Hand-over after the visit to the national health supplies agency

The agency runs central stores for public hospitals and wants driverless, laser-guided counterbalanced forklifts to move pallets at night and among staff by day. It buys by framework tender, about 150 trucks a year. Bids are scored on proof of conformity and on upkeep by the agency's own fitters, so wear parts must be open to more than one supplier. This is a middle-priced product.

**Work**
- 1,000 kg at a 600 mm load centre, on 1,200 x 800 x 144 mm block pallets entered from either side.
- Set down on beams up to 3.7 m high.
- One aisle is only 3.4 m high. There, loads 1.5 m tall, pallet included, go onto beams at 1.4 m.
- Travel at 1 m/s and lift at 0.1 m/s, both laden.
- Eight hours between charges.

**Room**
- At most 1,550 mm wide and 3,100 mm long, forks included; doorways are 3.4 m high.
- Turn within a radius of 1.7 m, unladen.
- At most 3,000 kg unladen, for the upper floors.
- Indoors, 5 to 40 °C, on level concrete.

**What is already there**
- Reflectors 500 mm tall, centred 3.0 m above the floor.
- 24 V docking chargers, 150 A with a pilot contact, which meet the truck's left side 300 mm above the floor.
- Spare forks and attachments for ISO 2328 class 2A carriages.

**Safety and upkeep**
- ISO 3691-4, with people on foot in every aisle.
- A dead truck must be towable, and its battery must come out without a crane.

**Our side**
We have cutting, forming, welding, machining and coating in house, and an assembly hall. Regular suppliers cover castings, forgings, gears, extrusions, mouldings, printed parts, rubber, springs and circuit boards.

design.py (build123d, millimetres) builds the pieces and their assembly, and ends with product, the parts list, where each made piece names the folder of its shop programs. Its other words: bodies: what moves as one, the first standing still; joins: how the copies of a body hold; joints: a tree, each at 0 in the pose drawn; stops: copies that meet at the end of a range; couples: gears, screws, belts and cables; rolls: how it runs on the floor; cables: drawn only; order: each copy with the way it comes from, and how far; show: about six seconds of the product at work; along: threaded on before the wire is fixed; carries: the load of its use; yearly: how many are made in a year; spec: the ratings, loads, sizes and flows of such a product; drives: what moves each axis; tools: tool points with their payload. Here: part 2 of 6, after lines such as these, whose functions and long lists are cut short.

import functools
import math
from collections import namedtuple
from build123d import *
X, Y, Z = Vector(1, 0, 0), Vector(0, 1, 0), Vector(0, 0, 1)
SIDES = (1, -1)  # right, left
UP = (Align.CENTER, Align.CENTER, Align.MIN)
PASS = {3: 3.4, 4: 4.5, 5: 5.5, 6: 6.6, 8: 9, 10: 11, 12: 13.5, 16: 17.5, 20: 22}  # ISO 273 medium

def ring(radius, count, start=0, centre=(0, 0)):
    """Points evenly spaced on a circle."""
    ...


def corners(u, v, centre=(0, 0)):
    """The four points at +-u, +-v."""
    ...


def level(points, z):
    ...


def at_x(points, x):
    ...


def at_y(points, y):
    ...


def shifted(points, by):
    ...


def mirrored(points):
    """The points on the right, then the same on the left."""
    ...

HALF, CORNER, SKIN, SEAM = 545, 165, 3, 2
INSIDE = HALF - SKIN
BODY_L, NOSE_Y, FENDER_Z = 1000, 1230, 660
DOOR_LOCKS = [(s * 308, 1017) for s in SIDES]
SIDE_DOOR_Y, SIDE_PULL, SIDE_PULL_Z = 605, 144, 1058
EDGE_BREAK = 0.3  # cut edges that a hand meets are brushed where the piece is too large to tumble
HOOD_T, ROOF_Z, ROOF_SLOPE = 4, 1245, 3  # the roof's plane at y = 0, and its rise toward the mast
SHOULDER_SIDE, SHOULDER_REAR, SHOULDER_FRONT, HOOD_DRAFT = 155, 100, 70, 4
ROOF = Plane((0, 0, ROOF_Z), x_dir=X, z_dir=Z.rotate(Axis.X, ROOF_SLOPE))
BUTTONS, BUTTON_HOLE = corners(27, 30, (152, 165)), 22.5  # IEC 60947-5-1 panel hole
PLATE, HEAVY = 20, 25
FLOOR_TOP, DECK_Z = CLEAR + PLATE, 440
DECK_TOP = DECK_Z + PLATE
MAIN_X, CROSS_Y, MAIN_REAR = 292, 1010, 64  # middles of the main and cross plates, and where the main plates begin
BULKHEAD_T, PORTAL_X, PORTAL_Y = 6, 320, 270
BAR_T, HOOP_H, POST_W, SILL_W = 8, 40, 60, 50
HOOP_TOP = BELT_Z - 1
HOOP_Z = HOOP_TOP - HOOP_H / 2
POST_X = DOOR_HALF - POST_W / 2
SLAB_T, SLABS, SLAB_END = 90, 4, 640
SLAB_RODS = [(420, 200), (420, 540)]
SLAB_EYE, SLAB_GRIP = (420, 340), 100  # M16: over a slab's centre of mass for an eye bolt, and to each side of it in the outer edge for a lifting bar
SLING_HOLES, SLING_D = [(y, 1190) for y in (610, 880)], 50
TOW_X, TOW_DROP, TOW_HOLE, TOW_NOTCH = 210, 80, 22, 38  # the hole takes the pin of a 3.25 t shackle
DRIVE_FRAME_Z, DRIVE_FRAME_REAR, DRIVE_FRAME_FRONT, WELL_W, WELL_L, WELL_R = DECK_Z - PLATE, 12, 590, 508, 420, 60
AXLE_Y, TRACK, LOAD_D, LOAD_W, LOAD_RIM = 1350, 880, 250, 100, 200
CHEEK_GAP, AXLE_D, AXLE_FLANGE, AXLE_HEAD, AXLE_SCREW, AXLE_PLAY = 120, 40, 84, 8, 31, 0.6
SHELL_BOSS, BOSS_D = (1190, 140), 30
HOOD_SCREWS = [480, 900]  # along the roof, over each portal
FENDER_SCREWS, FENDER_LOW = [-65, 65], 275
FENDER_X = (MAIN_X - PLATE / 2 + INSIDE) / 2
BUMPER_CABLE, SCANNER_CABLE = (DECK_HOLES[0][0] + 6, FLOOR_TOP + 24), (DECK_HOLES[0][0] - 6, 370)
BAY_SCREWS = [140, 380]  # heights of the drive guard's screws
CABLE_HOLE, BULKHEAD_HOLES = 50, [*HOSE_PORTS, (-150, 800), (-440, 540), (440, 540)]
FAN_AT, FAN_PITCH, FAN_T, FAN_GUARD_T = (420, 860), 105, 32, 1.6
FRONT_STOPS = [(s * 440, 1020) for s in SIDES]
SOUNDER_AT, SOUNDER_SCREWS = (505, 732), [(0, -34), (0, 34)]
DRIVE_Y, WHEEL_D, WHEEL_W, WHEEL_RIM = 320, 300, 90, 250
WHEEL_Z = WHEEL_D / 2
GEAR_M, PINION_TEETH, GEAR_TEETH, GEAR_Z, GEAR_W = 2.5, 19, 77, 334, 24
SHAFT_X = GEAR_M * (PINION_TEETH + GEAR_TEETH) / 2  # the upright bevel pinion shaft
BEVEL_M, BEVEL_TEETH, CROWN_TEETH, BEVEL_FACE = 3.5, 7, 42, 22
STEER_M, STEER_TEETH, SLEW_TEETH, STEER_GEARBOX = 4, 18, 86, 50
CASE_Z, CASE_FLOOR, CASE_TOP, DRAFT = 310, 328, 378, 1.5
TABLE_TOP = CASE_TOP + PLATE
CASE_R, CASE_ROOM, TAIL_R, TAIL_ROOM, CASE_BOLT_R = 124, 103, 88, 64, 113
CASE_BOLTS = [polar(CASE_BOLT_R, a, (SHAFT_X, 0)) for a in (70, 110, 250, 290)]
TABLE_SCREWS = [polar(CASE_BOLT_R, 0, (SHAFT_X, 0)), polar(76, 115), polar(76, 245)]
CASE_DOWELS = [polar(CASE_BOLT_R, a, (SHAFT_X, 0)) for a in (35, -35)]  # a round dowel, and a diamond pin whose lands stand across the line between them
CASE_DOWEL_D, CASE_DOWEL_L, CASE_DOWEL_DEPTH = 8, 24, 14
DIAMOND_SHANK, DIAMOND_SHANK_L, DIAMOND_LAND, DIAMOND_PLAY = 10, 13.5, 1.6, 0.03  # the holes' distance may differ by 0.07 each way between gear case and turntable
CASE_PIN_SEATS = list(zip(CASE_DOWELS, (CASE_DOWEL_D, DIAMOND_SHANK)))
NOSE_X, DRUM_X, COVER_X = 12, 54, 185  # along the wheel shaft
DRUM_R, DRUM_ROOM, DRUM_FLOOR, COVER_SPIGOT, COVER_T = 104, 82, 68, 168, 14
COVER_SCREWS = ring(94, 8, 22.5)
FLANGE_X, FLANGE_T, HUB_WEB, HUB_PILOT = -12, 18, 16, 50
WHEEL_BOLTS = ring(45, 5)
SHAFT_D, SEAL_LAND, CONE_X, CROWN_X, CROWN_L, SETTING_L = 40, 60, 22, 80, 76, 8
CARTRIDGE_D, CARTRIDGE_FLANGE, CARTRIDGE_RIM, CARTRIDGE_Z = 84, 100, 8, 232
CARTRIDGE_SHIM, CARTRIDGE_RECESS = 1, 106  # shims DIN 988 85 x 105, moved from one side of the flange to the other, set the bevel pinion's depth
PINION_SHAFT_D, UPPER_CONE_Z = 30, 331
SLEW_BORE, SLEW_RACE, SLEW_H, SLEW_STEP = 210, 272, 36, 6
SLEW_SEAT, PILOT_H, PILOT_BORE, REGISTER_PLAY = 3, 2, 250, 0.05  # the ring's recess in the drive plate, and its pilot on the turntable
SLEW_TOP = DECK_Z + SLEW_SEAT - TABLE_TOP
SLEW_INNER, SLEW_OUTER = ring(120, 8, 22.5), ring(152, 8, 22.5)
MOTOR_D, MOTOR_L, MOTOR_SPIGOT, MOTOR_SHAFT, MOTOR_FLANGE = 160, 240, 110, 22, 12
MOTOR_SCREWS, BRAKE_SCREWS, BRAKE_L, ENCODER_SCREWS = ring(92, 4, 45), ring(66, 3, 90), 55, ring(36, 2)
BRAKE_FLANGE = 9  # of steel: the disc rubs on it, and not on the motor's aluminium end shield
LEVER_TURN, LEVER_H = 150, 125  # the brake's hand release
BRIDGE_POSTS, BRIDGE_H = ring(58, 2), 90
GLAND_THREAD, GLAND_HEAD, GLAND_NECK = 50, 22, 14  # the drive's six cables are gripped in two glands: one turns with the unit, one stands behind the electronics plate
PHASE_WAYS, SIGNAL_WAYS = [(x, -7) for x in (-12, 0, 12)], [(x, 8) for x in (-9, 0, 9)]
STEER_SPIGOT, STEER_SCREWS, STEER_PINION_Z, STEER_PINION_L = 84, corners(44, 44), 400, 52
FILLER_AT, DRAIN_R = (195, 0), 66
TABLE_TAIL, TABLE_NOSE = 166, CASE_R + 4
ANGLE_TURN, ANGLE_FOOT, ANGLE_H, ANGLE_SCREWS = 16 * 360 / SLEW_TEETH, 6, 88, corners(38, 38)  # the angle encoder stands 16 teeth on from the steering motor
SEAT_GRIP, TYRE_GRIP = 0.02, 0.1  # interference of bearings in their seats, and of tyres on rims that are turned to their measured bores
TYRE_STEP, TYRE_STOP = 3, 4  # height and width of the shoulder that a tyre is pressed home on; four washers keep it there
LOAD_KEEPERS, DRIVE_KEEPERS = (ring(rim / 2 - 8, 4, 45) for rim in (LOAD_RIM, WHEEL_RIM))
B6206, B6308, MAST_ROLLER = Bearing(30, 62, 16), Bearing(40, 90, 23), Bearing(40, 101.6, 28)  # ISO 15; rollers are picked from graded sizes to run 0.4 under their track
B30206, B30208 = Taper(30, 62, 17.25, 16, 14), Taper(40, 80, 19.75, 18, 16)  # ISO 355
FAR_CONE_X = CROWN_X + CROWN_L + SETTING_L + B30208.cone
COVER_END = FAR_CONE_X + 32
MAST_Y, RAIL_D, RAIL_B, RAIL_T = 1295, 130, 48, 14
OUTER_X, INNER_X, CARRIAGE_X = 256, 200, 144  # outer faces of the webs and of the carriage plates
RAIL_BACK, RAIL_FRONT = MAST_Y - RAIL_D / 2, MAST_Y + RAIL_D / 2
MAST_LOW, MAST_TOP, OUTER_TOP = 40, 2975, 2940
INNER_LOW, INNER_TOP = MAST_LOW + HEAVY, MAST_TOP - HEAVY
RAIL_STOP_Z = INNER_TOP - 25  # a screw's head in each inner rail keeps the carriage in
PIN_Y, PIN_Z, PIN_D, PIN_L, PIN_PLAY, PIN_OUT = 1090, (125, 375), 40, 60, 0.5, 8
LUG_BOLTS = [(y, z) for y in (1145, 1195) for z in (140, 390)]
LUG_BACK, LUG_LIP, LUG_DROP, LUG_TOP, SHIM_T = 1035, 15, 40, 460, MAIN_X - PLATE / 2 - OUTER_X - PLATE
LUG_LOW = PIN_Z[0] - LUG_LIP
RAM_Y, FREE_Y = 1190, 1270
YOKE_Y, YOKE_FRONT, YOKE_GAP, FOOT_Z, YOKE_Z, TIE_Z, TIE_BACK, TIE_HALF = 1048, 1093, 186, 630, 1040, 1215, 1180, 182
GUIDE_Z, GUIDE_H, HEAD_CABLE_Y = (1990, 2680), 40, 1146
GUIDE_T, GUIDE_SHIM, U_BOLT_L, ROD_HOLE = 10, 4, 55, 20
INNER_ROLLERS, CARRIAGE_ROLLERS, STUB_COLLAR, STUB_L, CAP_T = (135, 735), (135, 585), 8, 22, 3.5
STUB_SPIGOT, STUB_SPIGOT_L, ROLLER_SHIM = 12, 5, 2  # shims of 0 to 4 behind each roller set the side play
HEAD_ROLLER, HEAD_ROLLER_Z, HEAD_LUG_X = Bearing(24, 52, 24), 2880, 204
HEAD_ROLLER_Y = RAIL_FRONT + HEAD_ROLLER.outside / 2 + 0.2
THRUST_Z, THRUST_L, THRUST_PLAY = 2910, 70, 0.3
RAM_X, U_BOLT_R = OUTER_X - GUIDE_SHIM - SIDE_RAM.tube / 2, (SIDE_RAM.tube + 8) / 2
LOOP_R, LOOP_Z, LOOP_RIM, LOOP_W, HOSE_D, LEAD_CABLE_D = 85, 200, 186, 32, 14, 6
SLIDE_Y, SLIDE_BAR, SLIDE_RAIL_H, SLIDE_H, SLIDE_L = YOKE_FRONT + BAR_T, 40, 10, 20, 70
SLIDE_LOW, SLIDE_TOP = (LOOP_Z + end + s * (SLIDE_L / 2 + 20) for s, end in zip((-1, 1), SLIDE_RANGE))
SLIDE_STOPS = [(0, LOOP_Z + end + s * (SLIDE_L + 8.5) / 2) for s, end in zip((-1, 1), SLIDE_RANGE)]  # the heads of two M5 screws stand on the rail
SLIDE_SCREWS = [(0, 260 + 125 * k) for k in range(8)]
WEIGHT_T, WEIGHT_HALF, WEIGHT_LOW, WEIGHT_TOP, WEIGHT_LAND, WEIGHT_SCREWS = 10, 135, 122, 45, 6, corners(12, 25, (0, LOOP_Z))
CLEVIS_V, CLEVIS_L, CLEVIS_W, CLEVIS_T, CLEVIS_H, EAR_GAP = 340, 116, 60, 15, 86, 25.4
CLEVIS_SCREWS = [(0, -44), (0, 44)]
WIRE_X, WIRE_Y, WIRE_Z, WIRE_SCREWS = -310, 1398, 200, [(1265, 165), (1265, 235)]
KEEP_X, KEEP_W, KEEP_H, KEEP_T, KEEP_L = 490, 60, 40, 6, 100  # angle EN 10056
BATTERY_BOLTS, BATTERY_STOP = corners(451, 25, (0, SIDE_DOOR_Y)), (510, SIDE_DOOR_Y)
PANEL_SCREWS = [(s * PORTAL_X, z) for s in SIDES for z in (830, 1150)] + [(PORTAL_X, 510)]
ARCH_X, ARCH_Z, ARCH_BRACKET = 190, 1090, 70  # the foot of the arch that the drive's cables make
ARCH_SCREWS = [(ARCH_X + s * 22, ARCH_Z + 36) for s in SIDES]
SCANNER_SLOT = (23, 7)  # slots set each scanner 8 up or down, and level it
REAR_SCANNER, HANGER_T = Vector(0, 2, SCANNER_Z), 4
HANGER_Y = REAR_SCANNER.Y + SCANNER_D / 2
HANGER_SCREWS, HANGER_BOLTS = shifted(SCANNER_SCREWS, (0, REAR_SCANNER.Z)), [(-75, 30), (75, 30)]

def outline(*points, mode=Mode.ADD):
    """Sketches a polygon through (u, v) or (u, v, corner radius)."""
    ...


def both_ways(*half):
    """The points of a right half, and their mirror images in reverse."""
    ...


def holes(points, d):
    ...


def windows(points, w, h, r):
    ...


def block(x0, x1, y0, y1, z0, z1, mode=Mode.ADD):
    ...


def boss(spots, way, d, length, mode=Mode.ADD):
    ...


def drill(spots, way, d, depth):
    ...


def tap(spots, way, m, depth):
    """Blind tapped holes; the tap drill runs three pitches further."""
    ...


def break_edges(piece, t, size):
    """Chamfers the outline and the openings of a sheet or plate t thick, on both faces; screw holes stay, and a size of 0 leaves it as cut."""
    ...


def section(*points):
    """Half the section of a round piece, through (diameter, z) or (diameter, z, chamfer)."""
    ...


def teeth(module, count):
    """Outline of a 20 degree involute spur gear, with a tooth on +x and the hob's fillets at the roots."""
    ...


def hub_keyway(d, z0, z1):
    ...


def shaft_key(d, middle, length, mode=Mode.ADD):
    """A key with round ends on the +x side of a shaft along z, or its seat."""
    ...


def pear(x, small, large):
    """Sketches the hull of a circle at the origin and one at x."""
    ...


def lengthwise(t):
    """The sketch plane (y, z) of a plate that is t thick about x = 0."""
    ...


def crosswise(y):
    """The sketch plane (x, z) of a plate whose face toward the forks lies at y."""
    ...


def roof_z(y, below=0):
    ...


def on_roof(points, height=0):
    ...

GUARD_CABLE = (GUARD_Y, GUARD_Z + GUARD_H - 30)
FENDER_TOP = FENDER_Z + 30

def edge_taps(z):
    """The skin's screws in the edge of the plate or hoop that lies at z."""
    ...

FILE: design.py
def make_battery_clamp():
    """One leg stands on the deck, the other holds the battery's foot down; the corner is at the origin."""
    with BuildPart() as clamp:
        with BuildSketch(crosswise(KEEP_L / 2)):
            outline((0, 0), (KEEP_W, 0), (KEEP_W, KEEP_T), (KEEP_T, KEEP_T), (KEEP_T, KEEP_H), (0, KEEP_H))
        extrude(amount=KEEP_L)
        drill([(KEEP_X - x, y - SIDE_DOOR_Y, 0) for x, y in BATTERY_BOLTS if x > 0], Z, PASS[10], KEEP_T)
    return clamp.part


def make_main_plate(edge_break=EDGE_BREAK):
    with BuildPart() as plate:
        with BuildSketch(lengthwise(PLATE)):
            outline((MAIN_REAR, FLOOR_TOP), (NOSE_Y - 10, FLOOR_TOP, 20), (NOSE_Y - 10, DECK_Z), (MAIN_REAR, DECK_Z))
            holes(LUG_BOLTS, 16)
            holes([(PIN_Y, z) for z in PIN_Z], PIN_D + 0.2)
            windows([(820, 255)], 220, 200, 40)
        extrude(amount=PLATE)
        break_edges(plate, PLATE, edge_break)
        tap([(0, MAIN_REAR, z) for z in BAY_SCREWS], Y, 6, 12)
    return plate.part


def make_mast_pin():
    """Passes through a main plate, and is welded on its outer side. The chassis' welding jig holds both plates by their pins."""
    with BuildPart() as pin:
        Cylinder(PIN_D / 2, PIN_L, align=UP)
    return pin.part


def cross_plate(width, window):
    with BuildPart() as plate:
        with BuildSketch(crosswise(PLATE / 2)):
            outline(*both_ways((width / 2, FLOOR_TOP), (width / 2, DECK_Z)))
            holes([(0, 330)], window)
        extrude(amount=PLATE)
    return plate.part


def make_cross_plate():
    return cross_plate(2 * MAIN_X - PLATE, 120)


OUTRIGGER_W = INSIDE - MAIN_X - PLATE / 2


def make_outrigger_plate():
    return cross_plate(OUTRIGGER_W, 60)


def make_wheel_cheek(edge_break=EDGE_BREAK):
    back, front = CROSS_Y + PLATE / 2, NOSE_Y - SKIN - 2
    with BuildPart() as cheek:
        with BuildSketch(lengthwise(PLATE)):
            outline((back, FLOOR_TOP - 15), (AXLE_Y + 55, FLOOR_TOP - 15, 40), (AXLE_Y + 55, 175, 40), (front, FENDER_LOW - 10, 30), (front, DECK_Z), (back, DECK_Z))
            holes([(AXLE_Y, LOAD_D / 2)], AXLE_D)
            holes(ring(AXLE_SCREW, 2, 0, (AXLE_Y, LOAD_D / 2)), 8)
            holes([GUARD_CABLE], CABLE_HOLE)
        extrude(amount=PLATE)
        break_edges(cheek, PLATE, edge_break)
    return cheek.part


def make_portal():
    """Spans the battery bay, takes the tie rod's pull into the deck, and carries the hood."""
    front, knee, brow = BODY_L - BULKHEAD_T, BODY_L - 60, BODY_L - SHOULDER_FRONT - 10
    with BuildPart() as portal:
        with BuildSketch(lengthwise(PLATE)):
            outline((PORTAL_Y, DECK_TOP), (390, DECK_TOP), (390, 1090, 60), (knee, 1090, 60), (knee, DECK_TOP), (front, DECK_TOP), (front, HOOP_TOP),
                    (brow, roof_z(brow, HOOD_T)), (PORTAL_Y, roof_z(PORTAL_Y, HOOD_T)))
            holes(SLING_HOLES, SLING_D)
        extrude(amount=PLATE)
        tap(on_roof(shifted(CLEVIS_SCREWS, (0, CLEVIS_V)), -HOOD_T), -ROOF.z_dir, 12, 24)
        tap(on_roof([(0, v) for v in HOOD_SCREWS], -HOOD_T), -ROOF.z_dir, 6, 14)
        tap([(0, PORTAL_Y, z) for x, z in PANEL_SCREWS if x > 0], Y, 8, 16)
    return portal.part


def make_gusset():
    """Stiffens the bulkhead and closes the fender's inner side."""
    with BuildPart() as gusset:
        with BuildSketch(lengthwise(BULKHEAD_T)):
            outline((BODY_L, DECK_TOP), (NOSE_Y - 12, DECK_TOP), (NOSE_Y - 12, DECK_TOP + 8), (BODY_L, FENDER_Z - 12))
        extrude(amount=BULKHEAD_T)
    return gusset.part


def make_bulkhead():
    with BuildPart() as bulkhead:
        with BuildSketch(crosswise(BODY_L)):
            outline(*both_ways((INSIDE, DECK_TOP), (INSIDE, HOOP_TOP)))
            holes(BULKHEAD_HOLES, CABLE_HOLE)
            holes(FRONT_STOPS, BUTTON_HOLE)
            holes([SOUNDER_AT], 14)
            holes(shifted(SOUNDER_SCREWS, SOUNDER_AT) + corners(FAN_PITCH / 2, FAN_PITCH / 2, FAN_AT), 4)
            holes(mirrored([(FENDER_X + x, FENDER_TOP - 12) for x in FENDER_SCREWS]), 6)
            for k in range(-3, 4):  # air outlet, too narrow for a finger
                with Locations((FAN_AT[0], FAN_AT[1] + 14 * k)):
                    SlotOverall(2 * math.sqrt(55 ** 2 - (14 * k) ** 2), 8, mode=Mode.SUBTRACT)
        extrude(amount=BULKHEAD_T)
    return bulkhead.part


def make_hoop():
    """Flat bar bent round the top of the body."""
    end, radius = BODY_L - BULKHEAD_T, CORNER - SKIN
    with BuildPart() as hoop:
        with BuildSketch(Plane.XY.offset(HOOP_TOP - HOOP_H)):
            outline(*both_ways((INSIDE, SKIN, radius), (INSIDE, end)))
            outline(*both_ways((INSIDE - BAR_T, SKIN + BAR_T, radius - BAR_T), (INSIDE - BAR_T, end)), mode=Mode.SUBTRACT)
        extrude(amount=HOOP_H)
        for spots, way in edge_taps(HOOP_Z):
            drill(spots, way, 6, BAR_T)
    return hoop.part


def door_post(width, low, high):
    with BuildPart() as post:
        block(-width / 2, width / 2, -BAR_T / 2, BAR_T / 2, low, high)
    return post.part


def make_door_post():
    x, z = DOOR_LOCKS[0]
    with BuildPart() as post:
        add(door_post(POST_W, DECK_TOP, HOOP_TOP - HOOP_H))
        drill([(x - POST_X, -BAR_T / 2, z)], Y, 8, BAR_T)
    return post.part


def make_sill_post():
    return door_post(SILL_W, FLOOR_TOP, DECK_Z)


def make_drive_guard():
    """Closes the drive's bay behind the rear scanner's slot, and comes off for the wheel and the oil."""
    with BuildPart() as guard:
        with BuildSketch(crosswise(MAIN_REAR)):
            outline(*both_ways((MAIN_X + PLATE / 2 - 1, FLOOR_TOP + SEAM, 5), (MAIN_X + PLATE / 2 - 1, DRIVE_FRAME_Z - SEAM, 5)))
            windows(mirrored([(TOW_X, DRIVE_FRAME_Z)]), TOW_NOTCH, 2 * (TOW_DROP + SEAM), 5)
            holes([BUMPER_CABLE, SCANNER_CABLE], 22)
            holes(mirrored([(MAIN_X, z) for z in BAY_SCREWS]), PASS[6] + 1.4)
        extrude(amount=SKIN)
    return guard.part


BOSS_L = INSIDE - TRACK / 2 - CHEEK_GAP / 2 - PLATE


def make_shell_boss():
    """Backs the shell under a scanner guard."""
    with BuildPart() as post:
        Cylinder(BOSS_D / 2, BOSS_L, align=UP)
        tap([(0, 0, BOSS_L)], -Z, 6, 12)
    return post.part


def make_counterweight():
    """It slides in under the deck on a lifting bar that is bolted to its outer edge."""
    inner, outer = MAIN_X + PLATE / 2 + 10, INSIDE - 6
    with BuildPart() as slab:
        with BuildSketch():
            outline((inner, 22, 10), (outer, 22, CORNER - 5), (outer, SLAB_END, 10), (inner, SLAB_END, 10))
            holes(SLAB_RODS, 24)
        extrude(amount=SLAB_T)
        for z, way in ((0, Z), (SLAB_T, -Z)):
            tap(level([SLAB_EYE], z), way, 16, 30)
        tap([(outer, SLAB_EYE[1] + s * SLAB_GRIP, SLAB_T / 2) for s in SIDES], -X, 16, 30)
    return slab.part


def make_scanner_hanger():
    low, bend, top = REAR_SCANNER.Z + 4, HANGER_T + 1, DRIVE_FRAME_Z
    with BuildPart() as hanger:
        with BuildSketch(lengthwise(190)):
            outline((14, top), (HANGER_Y + HANGER_T, top, bend + HANGER_T), (HANGER_Y + HANGER_T, low), (HANGER_Y, low), (HANGER_Y, top - HANGER_T, bend), (14, top - HANGER_T))
        extrude(amount=190)
        drill(level(HANGER_BOLTS, top), -Z, PASS[8], HANGER_T)
        with BuildSketch(crosswise(HANGER_Y + HANGER_T)):
            with Locations(*HANGER_SCREWS):
                SlotOverall(*SCANNER_SLOT, rotation=90)
        extrude(amount=HANGER_T, mode=Mode.SUBTRACT)
    return hanger.part


# ================================================================ load wheels
def make_load_hub():
    seat, rim, wide, half = B6308.outside - SEAT_GRIP, LOAD_RIM + TYRE_GRIP, B6308.width, LOAD_W / 2
    stop, back = LOAD_RIM + 2 * TYRE_STEP, -half - TYRE_STOP
    with BuildPart() as hub:
        revolve(section((seat, back, 1), (stop, back, 1), (stop, -half), (rim, -half), (rim, half, 2), (seat, half, 1), (seat, half - wide), (80, half - wide), (80, wide - half), (seat, wide - half)), Axis.Z)
        tap(level(LOAD_KEEPERS, half), -Z, 8, 17)
    return hub.part


def make_axle_pin():
    length = CHEEK_GAP + 2 * PLATE
    with BuildPart() as pin:
        revolve(section((0, -length), (AXLE_D - 0.04, -length, 2), (AXLE_D - 0.04, 0), (AXLE_FLANGE, 0), (AXLE_FLANGE, AXLE_HEAD, 1), (0, AXLE_HEAD)), Axis.Z)
        drill(level(ring(AXLE_SCREW, 2), AXLE_HEAD), -Z, PASS[8], AXLE_HEAD)
    return pin.part


def sleeve(bore, outside, length):
    with BuildPart() as part:
        revolve(section((bore, 0, 0.5), (outside, 0, 0.5), (outside, length, 0.5), (bore, length, 0.5)), Axis.Z)
    return part.part


AXLE_SPACER_L = (CHEEK_GAP - LOAD_W - AXLE_PLAY) / 2


def make_axle_spacer():
    return sleeve(AXLE_D + 0.2, 52, AXLE_SPACER_L)


# ================================================================ drive unit
# Both stages share one oil bath. The faces between cases, turntable, cover and motor, and the screws that reach the oil, are set with anaerobic sealant.
FINISH_STOCK = 2.5  # on the machined faces of castings
COVER_DEPTH, NOSE_D, NECK_DEPTH = 10, 112, 96
CLAMP_HOLES = at_x(corners(88, 13, (0, 250)), DRUM_X)


def bevel_casting():
    """The bevel case's outside as cast: drum, neck, top flange and nose, parted behind the drum, with stock on three faces."""
    face = COVER_X + FINISH_STOCK
    with BuildPart() as casting:
        with BuildSketch(Plane.YZ.offset(DRUM_X)):
            with Locations((0, WHEEL_Z)):
                Circle(DRUM_R + 4)
            outline(*both_ways((62, WHEEL_Z), (62, CASE_Z - 27, 14), (CASE_R + 2, CASE_Z - 27, 6), (CASE_R + 2, CASE_Z + 5.5, 6)))
        extrude(amount=face - DRUM_X, taper=DRAFT)
        with BuildSketch(Plane.YZ.offset(DRUM_X)):  # a web under the flange
            outline(*both_ways((DRUM_R, WHEEL_Z), (DRUM_R, CASE_Z - 15)))
        extrude(amount=DRUM_FLOOR - DRUM_X, taper=DRAFT)
        with BuildSketch(Plane.YZ.offset(DRUM_X)):
            with Locations((0, WHEEL_Z)):
                Circle(NOSE_D / 2)
        extrude(amount=NOSE_X - FINISH_STOCK - DRUM_X, taper=DRAFT)
        fillet(casting.faces().filter_by(Plane.YZ).sort_by(Axis.X)[1].inner_wires().edges(), 4)
    return casting.part


def drum_room():
    """The core's body, which leaves the crown wheel its room."""
    with BuildPart() as room:
        with BuildSketch(Plane.YZ.offset(COVER_X + FINISH_STOCK)):
            with Locations((0, WHEEL_Z)):
                Circle(DRUM_ROOM)
        extrude(amount=DRUM_FLOOR - COVER_X - FINISH_STOCK, taper=DRAFT)
        fillet(room.faces().sort_by(Axis.X)[0].edges(), 4)
    return room.part


def make_bevel_case():
    with BuildPart() as case:
        add(bevel_casting())
        add(drum_room(), mode=Mode.SUBTRACT)
        block(NOSE_X, COVER_X, -200, 200, 0, CASE_Z, Mode.INTERSECT)
        drill([(NOSE_X, 0, WHEEL_Z)], X, B30208.outside - SEAT_GRIP, CONE_X + B30208.width - NOSE_X)
        drill([(NOSE_X, 0, WHEEL_Z)], X, B30208.outside - 12, DRUM_FLOOR - NOSE_X)
        drill([(COVER_X, 0, WHEEL_Z)], -X, COVER_SPIGOT, COVER_DEPTH + 2)
        tap(at_x(shifted(COVER_SCREWS, (0, WHEEL_Z)), COVER_X), -X, 8, 18)
        drill([(SHAFT_X, 0, CASE_Z)], -Z, CARTRIDGE_D, NECK_DEPTH)
        drill([(SHAFT_X, 0, CASE_Z)], -Z, CARTRIDGE_RECESS, CARTRIDGE_RIM + 2 * CARTRIDGE_SHIM)
        drill(level(CASE_BOLTS, CASE_Z), -Z, 12, 28)
        drill(CLAMP_HOLES, X, 8, DRUM_FLOOR - DRUM_X)
    return case.part


def gear_casting():
    """The gear case as cast: an open tub with stock on rim and underside."""
    rim = CASE_TOP + FINISH_STOCK
    with BuildPart() as casting:
        with BuildSketch(Plane.XY.offset(CASE_Z - FINISH_STOCK)):
            pear(SHAFT_X, TAIL_R + 2, CASE_R + 2)
        extrude(amount=rim - CASE_Z + FINISH_STOCK, taper=DRAFT)
        with BuildSketch(Plane.XY.offset(rim)):
            pear(SHAFT_X, TAIL_ROOM, CASE_ROOM)
        extrude(amount=CASE_FLOOR - rim, taper=DRAFT, mode=Mode.SUBTRACT)
        fillet(casting.faces().filter_by(Plane.XY).sort_by(Axis.Z)[1].edges(), 4)
    return casting.part


def make_gear_case():
    with BuildPart() as case:
        add(gear_casting())
        block(-200, 300, -200, 200, CASE_Z, CASE_TOP, Mode.INTERSECT)
        drill([(SHAFT_X, 0, CASE_Z)], Z, CARTRIDGE_D, CASE_FLOOR - CASE_Z)
        drill(level(CASE_BOLTS, CASE_TOP), -Z, PASS[12], CASE_TOP - CASE_Z)
        tap(level(TABLE_SCREWS, CASE_TOP), -Z, 12, 26)
        for spot, d in CASE_PIN_SEATS:
            drill(level([spot], CASE_TOP), -Z, d - SEAT_GRIP, CASE_DOWEL_DEPTH)
    return case.part


SINK = 12.5  # counterbores for M12


def make_turntable():
    """Lid of the gear case, faced on both sides; it carries the motor, and centres the slewing ring on a low rim."""
    with BuildPart() as table:
        with BuildSketch(Plane.XY.offset(CASE_TOP)):
            pear(SHAFT_X, TABLE_TAIL, TABLE_NOSE)
        extrude(amount=PLATE)
        with BuildSketch(Plane.XY.offset(TABLE_TOP)):
            Circle(SLEW_RACE / 2)
            Circle(PILOT_BORE / 2, mode=Mode.SUBTRACT)
        extrude(amount=PILOT_H)
        for spots, d in (([(0, 0)], MOTOR_SPIGOT), (CASE_BOLTS + TABLE_SCREWS, PASS[12]), (MOTOR_SCREWS, 8), (CASE_DOWELS, CASE_DOWEL_D), (SLEW_OUTER, 10), ([FILLER_AT], 16)):
            drill(level(spots, CASE_TOP), Z, d, PLATE)
        drill(level(CASE_BOLTS + TABLE_SCREWS, TABLE_TOP - SINK), Z, 20, SINK + PILOT_H)
    return table.part


def make_bearing_cover():
    """z is measured along the wheel shaft."""
    seat, throat, shoulder, face = B30208.outside - SEAT_GRIP, B30208.outside - 12, FAR_CONE_X - B30208.width, COVER_X + COVER_T
    with BuildPart() as cover:
        revolve(section((throat, shoulder - 10, 1), (100, shoulder - 10, 1), (100, COVER_X - COVER_DEPTH), (COVER_SPIGOT - 0.06, COVER_X - COVER_DEPTH, 1), (COVER_SPIGOT - 0.06, COVER_X),
                        (2 * DRUM_R, COVER_X), (2 * DRUM_R, face, 1), (100, face), (100, COVER_END, 1), (seat, COVER_END, 1), (seat, shoulder), (throat, shoulder)), Axis.Z)
        drill(level(COVER_SCREWS, face), -Z, PASS[8], COVER_T)
        drill([(0, -DRAIN_R, face)], -Z, 16, COVER_T + COVER_DEPTH)
    return cover.part


CROWN_KEY = (CROWN_X + CROWN_L / 2, 70)
CONE_SEAT, CONE_SEAT_END = SHAFT_D + SEAT_GRIP, CONE_X + B30208.cone


def make_wheel_shaft():
    """The cone next to the wheel is pressed on; the far one slides up to its setting ring."""
    end, pilot = FAR_CONE_X - 0.5, FLANGE_X - HUB_WEB + 2
    with BuildPart() as shaft:
        revolve(section((0, pilot), (HUB_PILOT - 0.06, pilot, 1), (HUB_PILOT - 0.06, FLANGE_X), (118, FLANGE_X, 1), (118, FLANGE_X + FLANGE_T, 1), (SEAL_LAND, FLANGE_X + FLANGE_T),
                        (SEAL_LAND, CONE_X, 1), (CONE_SEAT, CONE_X), (CONE_SEAT, CONE_SEAT_END), (SHAFT_D, CONE_SEAT_END), (SHAFT_D, end, 1), (0, end)), Axis.Z)
        shaft_key(SHAFT_D, *CROWN_KEY, Mode.SUBTRACT)
        drill(level(WHEEL_BOLTS, FLANGE_X), Z, 12, FLANGE_T)
        tap([(0, 0, end)], -Z, 12, 26)
    return shaft.part


def make_shaft_spacer():
    """Faced to measure, it sets the bevel gears' backlash."""
    return sleeve(SHAFT_D + 0.2, 50, CROWN_X - CONE_X - B30208.cone)


def make_setting_ring():
    """Faced to measure, it sets the wheel bearings' end play."""
    return sleeve(SHAFT_D + 0.2, 50, SETTING_L)


def make_pinion_spacer():
    """Faced to measure, it sets the pinion bearings' end play."""
    return sleeve(PINION_SHAFT_D + 0.2, 38, UPPER_CONE_Z - CARTRIDGE_Z - 2 * B30206.cone)


END_PLATE_D, END_PLATE_T, END_PLATE_RECESS, END_SCREW_SEAT = 52, 12, 20, 6


def make_end_plate():
    """It stands clear of the shaft's end, and clamps what sits on the shaft; its screw's head lies in a counterbore."""
    with BuildPart() as plate:
        revolve(section((PASS[12], 0, 0.5), (END_PLATE_D, 0, 0.5), (END_PLATE_D, END_PLATE_T, 0.5), (END_PLATE_RECESS, END_PLATE_T, 0.5),
                        (END_PLATE_RECESS, END_SCREW_SEAT), (PASS[12], END_SCREW_SEAT, 0.5)), Axis.Z)
    return plate.part


HUB_COLLAR = 12  # the hub is chucked by it, so that the tyre's seat is turned in one cut


def make_drive_hub():
    half, web, rim, stop = WHEEL_W / 2, FLANGE_X - HUB_WEB, WHEEL_RIM + TYRE_GRIP, WHEEL_RIM + 2 * TYRE_STEP
    back = -half - TYRE_STOP
    with BuildPart() as hub:
        revolve(section((HUB_PILOT, web, 1), (208, web, 0.5), (208, back - HUB_COLLAR, 1), (236, back - HUB_COLLAR, 1), (236, back), (stop, back, 1), (stop, -half), (rim, -half), (rim, half, 2),
                        (216, half, 1), (216, FLANGE_X, 0.5), (HUB_PILOT, FLANGE_X, 1)), Axis.Z)
        drill(level(WHEEL_BOLTS, web), Z, PASS[12], HUB_WEB)
        tap(level(DRIVE_KEEPERS, half), -Z, 8, 17)
    return hub.part


def make_cartridge():
    """Holds the cups of the bevel pinion's bearings, and centres the gear case on the bevel case."""
    seat, fit = B30206.outside - SEAT_GRIP, CARTRIDGE_D - 0.06
    low, high, rim = CARTRIDGE_Z + B30206.width, UPPER_CONE_Z - B30206.width, CASE_Z - CARTRIDGE_SHIM
    with BuildPart() as cartridge:
        revolve(section((seat, CARTRIDGE_Z, 1), (fit, CARTRIDGE_Z, 1), (fit, rim - CARTRIDGE_RIM), (CARTRIDGE_FLANGE, rim - CARTRIDGE_RIM, 0.5), (CARTRIDGE_FLANGE, rim, 0.5), (fit, rim),
                        (fit, CASE_FLOOR, 1), (seat, CASE_FLOOR, 1), (seat, high), (53, high), (53, low), (seat, low)), Axis.Z)
    return cartridge.part


def make_motor_pinion():
    with BuildPart() as pinion:
        extrude(teeth(GEAR_M, PINION_TEETH), GEAR_W + 2, dir=Z)
        drill([(0, 0, 0)], Z, MOTOR_SHAFT, GEAR_W + 2)
        hub_keyway(MOTOR_SHAFT, 0, GEAR_W + 2)
    return pinion.part


GEAR_HUB, GEAR_HUB_D = GEAR_Z - UPPER_CONE_Z, 42


def make_reduction_gear():
    with BuildPart() as gear:
        extrude(teeth(GEAR_M, GEAR_TEETH), GEAR_W, dir=Z)
        revolve(section((0, -GEAR_HUB), (GEAR_HUB_D, -GEAR_HUB), (GEAR_HUB_D + 2 * GEAR_HUB, 0), (0, 0)), Axis.Z)
        drill([(0, 0, -GEAR_HUB)], Z, PINION_SHAFT_D, GEAR_W + GEAR_HUB)
        hub_keyway(PINION_SHAFT_D, -GEAR_HUB, GEAR_W)
        drill(level(ring(58, 6, 30), 0), Z, 24, GEAR_W)  # lightening, and a way for the oil
    return gear.part


STEER_FACE, STEER_HUB_D, SET_SCREW_Z = 34, 50, 43


def make_steering_pinion():
    with BuildPart() as pinion:
        extrude(teeth(STEER_M, STEER_TEETH), STEER_FACE, dir=Z)
        boss([(0, 0, STEER_FACE)], Z, STEER_HUB_D, STEER_PINION_L - STEER_FACE)
        drill([(0, 0, 0)], Z, MOTOR_SHAFT, STEER_PINION_L)
        hub_keyway(MOTOR_SHAFT, 0, STEER_PINION_L)
        drill([(-STEER_HUB_D / 2, 0, SET_SCREW_Z)], X, 8, 16)
    return pinion.part


def make_cable_bridge():
    """Stands on two posts over the motor's encoder, and holds the turning gland on the steering axis."""
    with BuildPart() as bridge:
        with BuildSketch():
            SlotOverall(2 * BRIDGE_POSTS[0][0] + 26, ARCH_BRACKET)
            holes([(0, 0)], GLAND_THREAD + 0.5)
            holes(BRIDGE_POSTS, PASS[6])
        extrude(amount=SKIN)
    return bridge.part


def make_cable_bracket():
    """Holds the standing gland behind the electronics plate."""
    bend, low, top, end = SKIN + 1, ARCH_Z - SKIN, ARCH_SCREWS[0][1] + 12, DRIVE_Y + ARCH_BRACKET / 2
    with BuildPart() as bracket:
        with BuildSketch(lengthwise(ARCH_BRACKET)):
            outline((PORTAL_Y, top), (PORTAL_Y, low, bend + SKIN), (end, low), (end, ARCH_Z), (PORTAL_Y + SKIN, ARCH_Z, bend), (PORTAL_Y + SKIN, top))
        extrude(amount=ARCH_BRACKET)
        drill([(0, DRIVE_Y, ARCH_Z)], -Z, GLAND_THREAD + 0.5, SKIN)
        drill(at_y(shifted(ARCH_SCREWS, (-ARCH_X, 0)), PORTAL_Y), Y, PASS[5], SKIN)
    return bracket.part


# ---------------------------------------------------------------- bought for the drive unit
PINION_KEY = (GEAR_Z + GEAR_W / 2 - 1 - WHEEL_Z, 20)


def make_bevel_pinion():
    """The pinion's pitch cone on its shaft; z = 0 on the wheel's axis."""
    outer, end = BEVEL_M * CROWN_TEETH / 2, GEAR_Z + GEAR_W - 0.5 - WHEEL_Z
    inner, cone, seat = outer - BEVEL_FACE, 2 * BEVEL_TEETH / CROWN_TEETH, CARTRIDGE_Z - WHEEL_Z
    with BuildPart() as pinion:
        revolve(section((0, inner), (inner * cone - 0.4, inner), (outer * cone - 0.4, outer), (22, outer + 1), (22, seat - 5), (40, seat - 5), (40, seat), (PINION_SHAFT_D, seat), (PINION_SHAFT_D, end, 1), (0, end)), Axis.Z)
        shaft_key(PINION_SHAFT_D, *PINION_KEY, Mode.SUBTRACT)
        tap([(0, 0, end)], -Z, 12, 26)
    return pinion.part

def make_crown_wheel():
    """The crown wheel's pitch cone and keyed hub; z is measured along the wheel shaft."""
    outer, slope = BEVEL_M * CROWN_TEETH / 2, BEVEL_TEETH / CROWN_TEETH
    inner = outer - BEVEL_FACE
    with BuildPart() as crown:
        revolve(section((SHAFT_D, CROWN_X), (66, CROWN_X), (66, CROWN_X + 8), (2 * outer, CROWN_X + 8, 2), (2 * outer, SHAFT_X - outer * slope), (2 * inner, SHAFT_X - inner * slope),
                        (2 * inner - 6, CROWN_X + 22), (66, CROWN_X + 22), (66, CROWN_X + CROWN_L - 10), (56, CROWN_X + CROWN_L - 10), (56, CROWN_X + CROWN_L), (SHAFT_D, CROWN_X + CROWN_L)), Axis.Z)
        hub_keyway(SHAFT_D, CROWN_X, CROWN_X + CROWN_L)
    return crown.part


def make_key(d, middle, length):
    with BuildPart() as key:
        shaft_key(d, middle, length)
    return key.part


def make_diamond_pin():
    """A round shank that is pressed in and shut in by the turntable, and a smaller head that is relieved to two lands, on +x and -x."""
    head, shank, land = CASE_DOWEL_D - DIAMOND_PLAY, DIAMOND_SHANK_L, DIAMOND_LAND / 2
    with BuildPart() as pin:
        revolve(section((0, 0), (DIAMOND_SHANK, 0, 0.8), (DIAMOND_SHANK, shank), (head, shank), (head, CASE_DOWEL_L, 1), (0, CASE_DOWEL_L)), Axis.Z)
        with BuildSketch(Plane.XY.offset(shank)):
            Circle(CASE_DOWEL_D)
            foot = math.sqrt((head / 2) ** 2 - land ** 2)
            waist = land + foot * math.tan(math.radians(30))
            outline((head, 0), (foot, land), (0, waist), (-foot, land), (-head, 0), (-foot, -land), (0, -waist), (foot, -land), mode=Mode.SUBTRACT)
        extrude(amount=CASE_DOWEL_L - shank, mode=Mode.SUBTRACT)
    return pin.part


def race(bearing, z):
    """Diameter of a taper roller bearing's outer raceway, z from the cup's back."""
    return 0.82 * bearing.outside + 0.5 * z


def make_cup(bearing):
    with BuildPart() as cup:
        revolve(section((race(bearing, 0), 0), (bearing.outside, 0, 1), (bearing.outside, bearing.cup), (race(bearing, bearing.cup), bearing.cup)), Axis.Z)
    return cup.part


def make_cone(bearing):
    """Inner ring with its rollers; the cup's back is at z = 0."""
    front, low, high, rib = bearing.width - bearing.cone, bearing.width - bearing.cone + 2, bearing.cup, bearing.bore + 0.32 * (bearing.outside - bearing.bore)
    with BuildPart() as cone:
        revolve(section((bearing.bore, front), (rib, front), (rib, low), (race(bearing, low) - 0.06, low), (race(bearing, high) - 0.06, high), (rib + 3, high), (rib + 3, bearing.width), (bearing.bore, bearing.width, 1)), Axis.Z)
    return cone.part


def ball_ring(bearing, outer):
    """One ring of a sealed ball bearing; the row of balls is a ridge on the inner ring."""
    middle, ball = (bearing.bore + bearing.outside) / 2 - (bearing.outside - bearing.bore) / 8, bearing.width / 4
    part, far, z = middle + (0.1 if outer else 0), bearing.outside if outer else bearing.bore, bearing.width / 2
    with BuildPart() as made:
        revolve(section((far, 0, 1), (part, 0), (part, z - ball), (part + 2 * ball, z), (part, z + ball), (part, bearing.width), (far, bearing.width, 1)), Axis.Z)
    return made.part


def make_lip_seal(bore, outside, width, flare=0):
    """A rubber lip or U-cup, open toward +z; a cup's lips flare into what they press on."""
    lip = (outside - bore) / 4
    with BuildPart() as seal:
        revolve(section((bore, 0), (outside, 0), (outside + flare, width), (outside - lip, width), (outside - 1.4 * lip, width / 2), (bore + 1.4 * lip, width / 2), (bore + lip, width), (bore - flare, width)), Axis.Z)
    return seal.part


def make_end_cap():
    with BuildPart() as cap:
        revolve(section((0, 0), (B30208.outside, 0, 0.5), (B30208.outside, 10), (B30208.outside - 5, 10), (B30208.outside - 5, 2), (0, 2)), Axis.Z)
    return cap.part


def make_tyre(d, width, rim):
    """Polyurethane on a steel band, EN/ETRTO press-on size."""
    with BuildPart() as tyre:
        revolve(section((rim, -width / 2), (rim + 12, -width / 2), (d, 4 - width / 2, 4), (d, width / 2 - 4, 4), (rim + 12, width / 2), (rim, width / 2)), Axis.Z)
    return tyre.part


def slew_race(gap):
    z = (SLEW_H + SLEW_STEP) / 2
    return [(SLEW_RACE + gap, z + 8), (SLEW_RACE + gap + 14, z), (SLEW_RACE + gap, z - 8)]


def make_slewing_gear():
    with BuildPart() as gear:
        extrude(teeth(STEER_M, SLEW_TEETH), SLEW_H, dir=Z)
        revolve(section((0, 0), (0, SLEW_H), (SLEW_RACE + 0.1, SLEW_H), *slew_race(0.1), (SLEW_RACE + 0.1, 0.5), (SLEW_RACE + 1.1, 0)), Axis.Z, mode=Mode.SUBTRACT)
        drill(level(SLEW_OUTER, 0), Z, PASS[10], SLEW_H)
        drill(level(SLEW_OUTER, SLEW_H), -Z, 17.5, 11)
    return gear.part


def make_slewing_race():
    with BuildPart() as inner:
        revolve(section((SLEW_BORE, SLEW_STEP, 1), (SLEW_BORE, SLEW_TOP, 1), (SLEW_RACE, SLEW_TOP, 0.5), *slew_race(0), (SLEW_RACE, SLEW_STEP)), Axis.Z)
        drill(level(SLEW_INNER, SLEW_TOP), -Z, 10, 26)
    return inner.part


MOTOR_STUDS = [(x, -MOTOR_D / 2 - 14, MOTOR_L - 30) for x in (-24, 0, 24)]


def make_traction_motor():
    """Stator housing with end shields, cooling ribs and three phase studs; z = 0 on the flange's face."""
    with BuildPart() as motor:
        revolve(section((30.1, -8), (MOTOR_SPIGOT, -8, 1), (MOTOR_SPIGOT, 0), (204, 0), (204, MOTOR_FLANGE), (MOTOR_D - 8, MOTOR_FLANGE),
                        *[p for z in range(60, 180, 20) for p in ((MOTOR_D - 8, z), (MOTOR_D, z), (MOTOR_D, z + 10), (MOTOR_D - 8, z + 10))],
                        (MOTOR_D - 8, MOTOR_L - 55), (MOTOR_D, MOTOR_L - 55), (MOTOR_D, MOTOR_L, 2), (30.1, MOTOR_L), (30.1, MOTOR_L - 25), (130, MOTOR_L - 25), (130, 180), (89, 180), (89, 50), (130, 50), (130, 20), (30.1, 20)), Axis.Z)
        block(-38, 38, -MOTOR_D / 2 - 14 - 1, -MOTOR_D / 2 + 14, MOTOR_L - 50, MOTOR_L - 30)
        boss([(x, y + 6, z) for x, y, z in MOTOR_STUDS], Z, 8, 14)
        drill(level(MOTOR_SCREWS, 0), Z, PASS[8], MOTOR_FLANGE)
        drill(level(BRAKE_SCREWS, MOTOR_L), -Z, 6, 14)
    return motor.part


def make_traction_rotor():
    pinion, hub = GEAR_Z - TABLE_TOP, MOTOR_L + BRAKE_FLANGE
    end = hub + BRAKE_L
    with BuildPart() as rotor:
        revolve(section((0, pinion - 3.5), (MOTOR_SHAFT, pinion - 3.5, 0.5), (MOTOR_SHAFT, pinion - 1.3), (21, pinion - 1.3), (21, pinion), (MOTOR_SHAFT, pinion), (MOTOR_SHAFT, pinion + GEAR_W + 2),
                        (30, pinion + GEAR_W + 2), (30, 20.1), (44, 20.1), (44, 50), (88, 50), (88, 180), (44, 180), (44, MOTOR_L - 25.1), (30, MOTOR_L - 25.1), (30, hub), (20, hub), (20, hub + 30),
                        (12, hub + 30), (12, end + 22, 0.5), (0, end + 22)), Axis.Z)
        shaft_key(MOTOR_SHAFT, pinion + 13, 20)
        shaft_key(20, hub + 13, 20)
    return rotor.part


def make_brake():
    """Coil body, armature, three spacer sleeves and the flange; z = 0 on the flange's friction face."""
    with BuildPart() as brake:
        revolve(section((43, 10.1), (147, 10.1), (147, 18), (140, 18), (140, 18.6), (148, 18.6), (148, BRAKE_L, 1.5), (43, BRAKE_L)), Axis.Z)
        boss(level(BRAKE_SCREWS, 0), Z, 11, 11)
        revolve(section((43, -BRAKE_FLANGE), (148, -BRAKE_FLANGE), (148, 0), (43, 0)), Axis.Z)
        drill(level(BRAKE_SCREWS, -BRAKE_FLANGE), Z, 6.4, BRAKE_FLANGE + BRAKE_L)
        drill(level(ENCODER_SCREWS, BRAKE_L), -Z, 4, 10)
        drill(level(BRIDGE_POSTS, BRAKE_L), -Z, 6, 12)
    return brake.part


def make_brake_lever():
    """A yoke on two pivots, and a handle that draws the armature back and latches: the truck can then be towed without power."""
    inner, outer, low, high = 75, 79, 24, 40
    with BuildPart() as lever:
        with BuildSketch(Plane.XY.offset(low)):
            Circle(outer)
            Circle(inner, mode=Mode.SUBTRACT)
            outline((-8, -outer), (-8, outer), (-outer, outer), (-outer, -outer), mode=Mode.SUBTRACT)
        extrude(amount=high - low)
        for s in SIDES:
            boss([(0, s * (inner - 1), (low + high) / 2)], s * Y, 10, 8)
        boss([(outer + 3, 0, low)], Z, 10, LEVER_H - low)
        boss([(outer + 3, 0, LEVER_H)], -Z, 20, 45)
    return lever.part


def make_brake_disc():
    with BuildPart() as disc:
        revolve(section((20, 0.05), (118, 0.05), (118, 10), (42, 10), (42, 25), (20, 25)), Axis.Z)
        hub_keyway(20, 0, 25)
    return disc.part


ENCODER_SOCKETS = (9, -9)  # for the inverter, and for the safety controller


def make_motor_encoder():
    with BuildPart() as encoder:
        revolve(section((20.1, 0), (84, 0), (84, 3), (58, 3), (58, 34, 2), (0, 34), (0, 26), (20.1, 26), (20.1, 16), (44, 16), (44, 10), (20.1, 10)), Axis.Z)
        boss([(x, 22, 20) for x in ENCODER_SOCKETS], Y, 14, 22)
        drill(level(ENCODER_SCREWS, 0), Z, PASS[4], 3)
    return encoder.part


def make_encoder_disc():
    with BuildPart() as disc:
        revolve(section((12, 1), (20, 1), (20, 12), (42, 12), (42, 14), (20, 14), (20, 22), (12, 22)), Axis.Z)
    return disc.part


def make_cable_gland():
    """Its split insert grips three phases and three signal leads, so that their lugs and plugs feel no twist; z = 0 on the plate."""
    with BuildPart() as gland:
        revolve(section((0, -GLAND_NECK), (GLAND_THREAD, -GLAND_NECK, 1), (GLAND_THREAD, 0), (GLAND_THREAD + 8, 0), (GLAND_THREAD + 8, GLAND_HEAD, 3), (0, GLAND_HEAD)), Axis.Z)
        for ways, d in ((PHASE_WAYS, 10), (SIGNAL_WAYS, 6)):
            drill(level(ways, GLAND_HEAD), -Z, d, GLAND_HEAD + GLAND_NECK)
    return gland.part


def make_gland_nut():
    with BuildPart() as nut:
        with BuildSketch():
            RegularPolygon(GLAND_THREAD / 2 + 5, 6, major_radius=False)
            Circle(GLAND_THREAD / 2, mode=Mode.SUBTRACT)
        extrude(amount=7)
    return nut.part


STEER_MOTOR_H = 270


def make_steering_motor():
    """Planetary gearbox, servo motor and encoder cap; the motor's second shaft end, with a socket for a hand crank, is drawn fast in the cap. z = 0 on the flange's face."""
    with BuildPart() as motor:
        with BuildSketch():
            RectangleRounded(110, 110, 10)
            holes(STEER_SCREWS, PASS[8])
        extrude(amount=MOTOR_FLANGE)
        revolve(section((0, -6), (STEER_SPIGOT, -6, 1), (STEER_SPIGOT, 0), (90, MOTOR_FLANGE), (90, 115), (72, 115), (72, STEER_MOTOR_H, 4), (0, STEER_MOTOR_H)), Axis.Z)
        with BuildSketch(Plane.XY.offset(115)):
            RectangleRounded(80, 80, 10)
        extrude(amount=120)
        boss([(0, -34, z) for z in (215, 252)], -Y, 18, 22)
        revolve(section((0, -6), (30.1, -6), (30.1, 20), (60.1, 20), (60.1, 40), (0, 40)), Axis.Z, mode=Mode.SUBTRACT)
        with BuildSketch(Plane.XY.offset(STEER_MOTOR_H)):
            RegularPolygon(5, 6, major_radius=False)
        extrude(amount=-12, mode=Mode.SUBTRACT)
    return motor.part


def make_steering_shaft():
    end = STEER_PINION_Z - DECK_TOP
    with BuildPart() as shaft:
        revolve(section((0, end), (MOTOR_SHAFT, end, 1), (MOTOR_SHAFT, end + STEER_PINION_L), (30, end + STEER_PINION_L), (30, 20.05), (60, 20.05), (60, 39.95), (0, 39.95)), Axis.Z)
        shaft_key(MOTOR_SHAFT, end + 24, 40)
    return shaft.part


def make_angle_encoder():
    """Reads the slewing ring itself, whatever the steering motor does; z = 0 on the flange's face."""
    with BuildPart() as encoder:
        with BuildSketch():
            RectangleRounded(100, 100, 12)
            holes(ANGLE_SCREWS, PASS[6])
        extrude(amount=ANGLE_FOOT)
        revolve(section((0, -6), (STEER_SPIGOT, -6, 1), (STEER_SPIGOT, 0), (58, ANGLE_FOOT), (58, ANGLE_H - 14, 2), (14, ANGLE_H - 14), (14, ANGLE_H), (0, ANGLE_H)), Axis.Z)
        revolve(section((0, -6), (12.1, -6), (12.1, 14), (30.1, 14), (30.1, 24), (0, 24)), Axis.Z, mode=Mode.SUBTRACT)
    return encoder.part


def make_measuring_gear():
    low, face = STEER_PINION_Z + 14 - DECK_TOP, 16
    with BuildPart() as gear:
        extrude(Pos(0, 0, low) * teeth(STEER_M, STEER_TEETH), face, dir=Z)
        revolve(section((0, low), (12, low), (12, 14.05), (30, 14.05), (30, 23.95), (0, 23.95)), Axis.Z)
    return gear.part


# ================================================================ mast
def rail(low, high):
    """Rolled mast channel, open toward +y, with its back on y = 0."""
    with BuildPart() as channel:
        with BuildSketch(Plane.XY.offset(low)):
            outline(*both_ways((RAIL_D / 2, 0), (RAIL_D / 2, RAIL_B), (RAIL_D / 2 - RAIL_T, RAIL_B), (RAIL_D / 2 - RAIL_T, RAIL_T)))
        extrude(amount=high - low)
        chamfer(channel.faces().filter_by(Plane.XY).edges(), EDGE_BREAK)
    return channel.part


def make_outer_rail():
    with BuildPart() as channel:
        add(rail(MAST_LOW, OUTER_TOP))
        drill([(0, 0, THRUST_Z)], Y, 16, RAIL_T)
    return channel.part


def make_inner_rail():
    with BuildPart() as channel:
        add(rail(INNER_LOW, INNER_TOP))
        drill([(0, 0, RAIL_STOP_Z)], Y, 10, RAIL_T)
        drill([(0, 0, z) for z in INNER_ROLLERS], Y, STUB_SPIGOT, STUB_SPIGOT_L + 1)
    return channel.part


def make_mast_lug():
    """Comes in raised, and is let down until the pins stand in its two saddles. The mast's welding jig holds both lugs by these.."""
    r, lead = (PIN_D + PIN_PLAY) / 2, 3
    lip, sill = PIN_Z[1] - LUG_LIP, PIN_Z[1] - LUG_DROP - PIN_D / 2 - 5
    with BuildPart() as lug:
        with BuildSketch(lengthwise(PLATE)):
            outline((LUG_BACK, LUG_LOW, 10), (MAST_Y, LUG_LOW, 15), (MAST_Y, LUG_TOP, 15), (LUG_BACK, LUG_TOP, 30),
                    (LUG_BACK, lip, 10), (PIN_Y + r + lead, lip), (PIN_Y + r + lead, sill, 15), (LUG_BACK, sill, 10))
            for z in PIN_Z:
                middle = z - PIN_PLAY / 2
                holes([(PIN_Y, middle)], 2 * r)
                outline(*shifted(both_ways((r, middle), (r, z - 6), (r + lead, z - LUG_LIP), (r + lead, z - PIN_D)), (PIN_Y, 0)), mode=Mode.SUBTRACT)
            holes(LUG_BOLTS, PASS[16])
            holes(WIRE_SCREWS, 6)
        extrude(amount=PLATE)
    return lug.part


def make_mast_shim():
    """Fills the gap between a lug and the chassis."""
    back, front, low, top = PIN_Y + PIN_D / 2 + 10, NOSE_Y - 10, LUG_LOW + 5, DECK_Z - 20
    with BuildPart() as shim:
        with BuildSketch(lengthwise(SHIM_T)):
            outline((back, low, 10), (front, low, 10), (front, top, 10), (back, top, 10))
            holes(LUG_BOLTS, PASS[16])
        extrude(amount=SHIM_T)
    return shim.part


def make_foot_yoke():
    """Ties the outer rails together behind the inner mast, and carries the side rams.."""
    with BuildPart() as plate:
        with BuildSketch():
            outline(*both_ways((OUTER_X + 6, YOKE_Y, 40), (OUTER_X + 6, RAIL_BACK), (OUTER_X - RAIL_B, RAIL_BACK), (YOKE_GAP, RAIL_BACK - 18), (YOKE_GAP, YOKE_FRONT, 8)))
            holes(mirrored([(RAM_X, RAM_Y)]), PASS[12])
        extrude(amount=HEAVY)
    return plate.part


def make_upper_yoke(edge_break=EDGE_BREAK):
    """Reaches round the side rams to the outer rails' webs.."""
    outside = OUTER_X + YOKE_FRONT - YOKE_Y
    with BuildPart() as plate:
        with BuildSketch():
            outline(*both_ways((outside, YOKE_Y, 40), (outside, MAST_Y, 20), (OUTER_X, MAST_Y), (OUTER_X, YOKE_FRONT, 20)))
        extrude(amount=HEAVY)
        break_edges(plate, HEAVY, edge_break)
    return plate.part


def make_ram_guide():
    """Welded to an outer rail's web; a U-bolt in its slots and a shim hold the ram where it stands by itself."""
    with BuildPart() as guide:
        with BuildSketch(lengthwise(GUIDE_T)):
            outline((HEAD_CABLE_Y - 8, -GUIDE_H / 2, 8), (MAST_Y, -GUIDE_H / 2, 8), (MAST_Y, GUIDE_H / 2, 8), (HEAD_CABLE_Y - 8, GUIDE_H / 2, 8))
            with Locations(*[(RAM_Y + s * U_BOLT_R, 0) for s in SIDES]):
                SlotOverall(PASS[8] + 4, PASS[8], mode=Mode.SUBTRACT)
        extrude(amount=GUIDE_T)
    return guide.part


def make_guide_shim():
    """Its gauge is picked to suit the ram."""
    with BuildPart() as shim:
        with BuildSketch(lengthwise(GUIDE_SHIM)):
            RectangleRounded(2 * U_BOLT_R + 8, GUIDE_H, 3)
            with Locations(*[(s * (U_BOLT_R + PASS[8]), 0) for s in SIDES]):
                SlotOverall(3 * PASS[8], PASS[8], mode=Mode.SUBTRACT)
        extrude(amount=GUIDE_SHIM)
    return shim.part


def make_u_bolt():
    """Round the z axis, its legs along +x."""
    with BuildPart() as bolt:
        with BuildSketch(Plane.YZ):
            with Locations((U_BOLT_R, 0)):
                Circle(4)
        revolve(axis=Axis.Z, revolution_arc=180)
        boss([(0, s * U_BOLT_R, 0) for s in SIDES], X, 8, U_BOLT_L)
    return bolt.part


def make_roller_lug():
    """Holds a roller before the inner rail's front flange, so that the load's moment stays off the rams' rods.."""
    front = RAIL_FRONT + HEAD_ROLLER.outside
    with BuildPart() as lug:
        with BuildSketch(lengthwise(HEAVY)):
            outline((RAIL_FRONT, HEAD_ROLLER_Z - 50), (front, HEAD_ROLLER_Z - 24, 15), (front, HEAD_ROLLER_Z + 24, 15), (RAIL_FRONT, HEAD_ROLLER_Z + 50))
            holes([(HEAD_ROLLER_Y, HEAD_ROLLER_Z)], HEAD_ROLLER.bore)
        extrude(amount=HEAVY)
    return lug.part


def make_head_roller():
    return make_round(HEAD_ROLLER.outside, HEAD_ROLLER.width, 34.1)


ROLLER_STUD_L = 41


def make_head_roller_stud():
    """Turning its eccentric collar brings the roller up to the rail; the collar is drawn centred, simplified. z = 0 on the lug."""
    back, collar = -HEAD_ROLLER.width - 1.1, HEAD_ROLLER.bore - 0.03
    with BuildPart() as stud:
        revolve(section((0, back - 1), (40, back - 1), (40, back + 0.05), (34, back + 0.05), (34, -0.95), (40, -0.95), (40, 0), (collar, 0), (collar, HEAVY - 4, 0.5), (20, HEAVY - 4), (20, ROLLER_STUD_L, 1), (0, ROLLER_STUD_L)), Axis.Z)
        with BuildSketch(Plane.XY.offset(back - 1)):
            RegularPolygon(5, 6, major_radius=False)
        extrude(amount=8, mode=Mode.SUBTRACT)
    return stud.part


def make_hose_bar():
    """Welded to both yokes, it carries the rail of the hose sheave's slide.."""
    with BuildPart() as bar:
        block(-SLIDE_BAR / 2, SLIDE_BAR / 2, YOKE_FRONT, SLIDE_Y, SLIDE_LOW, SLIDE_TOP)
        drill(at_y(SLIDE_SCREWS + SLIDE_STOPS, SLIDE_Y), -Y, 5, BAR_T)
    return bar.part


def slide_section(play):
    return both_ways((8 + play, SLIDE_Y), (8 + play, SLIDE_Y + 5 - play), (12 + play, SLIDE_Y + 5 - play), (12 + play, SLIDE_Y + SLIDE_RAIL_H + play))


SLIDE_SINK = 5.5


def make_hose_rail():
    with BuildPart() as slide:
        with BuildSketch(Plane.XY.offset(SLIDE_LOW)):
            outline(*slide_section(0))
        extrude(amount=SLIDE_TOP - SLIDE_LOW)
        drill(at_y(SLIDE_SCREWS + SLIDE_STOPS, SLIDE_Y), Y, PASS[5], SLIDE_RAIL_H)
        drill(at_y(SLIDE_SCREWS, SLIDE_Y + SLIDE_RAIL_H), -Y, 9.5, SLIDE_SINK)
    return slide.part


SLIDER_FACE, WEIGHT_SINK = SLIDE_Y + SLIDE_H, 11.6  # countersinks for M5, which leave the heads under the sheave's back


def make_hose_slider():
    with BuildPart() as slider:
        with BuildSketch(Plane.XY.offset(LOOP_Z - SLIDE_L / 2)):
            outline(*both_ways((20, SLIDE_Y + 1.5), (20, SLIDER_FACE, 3)))
            outline(*slide_section(0.1), mode=Mode.SUBTRACT)
        extrude(amount=SLIDE_L)
        drill(at_y(WEIGHT_SCREWS, SLIDER_FACE), -Y, 5, 8)
        drill([(0, SLIDER_FACE, LOOP_Z)], -Y, PASS[8], 6)
    return slider.part
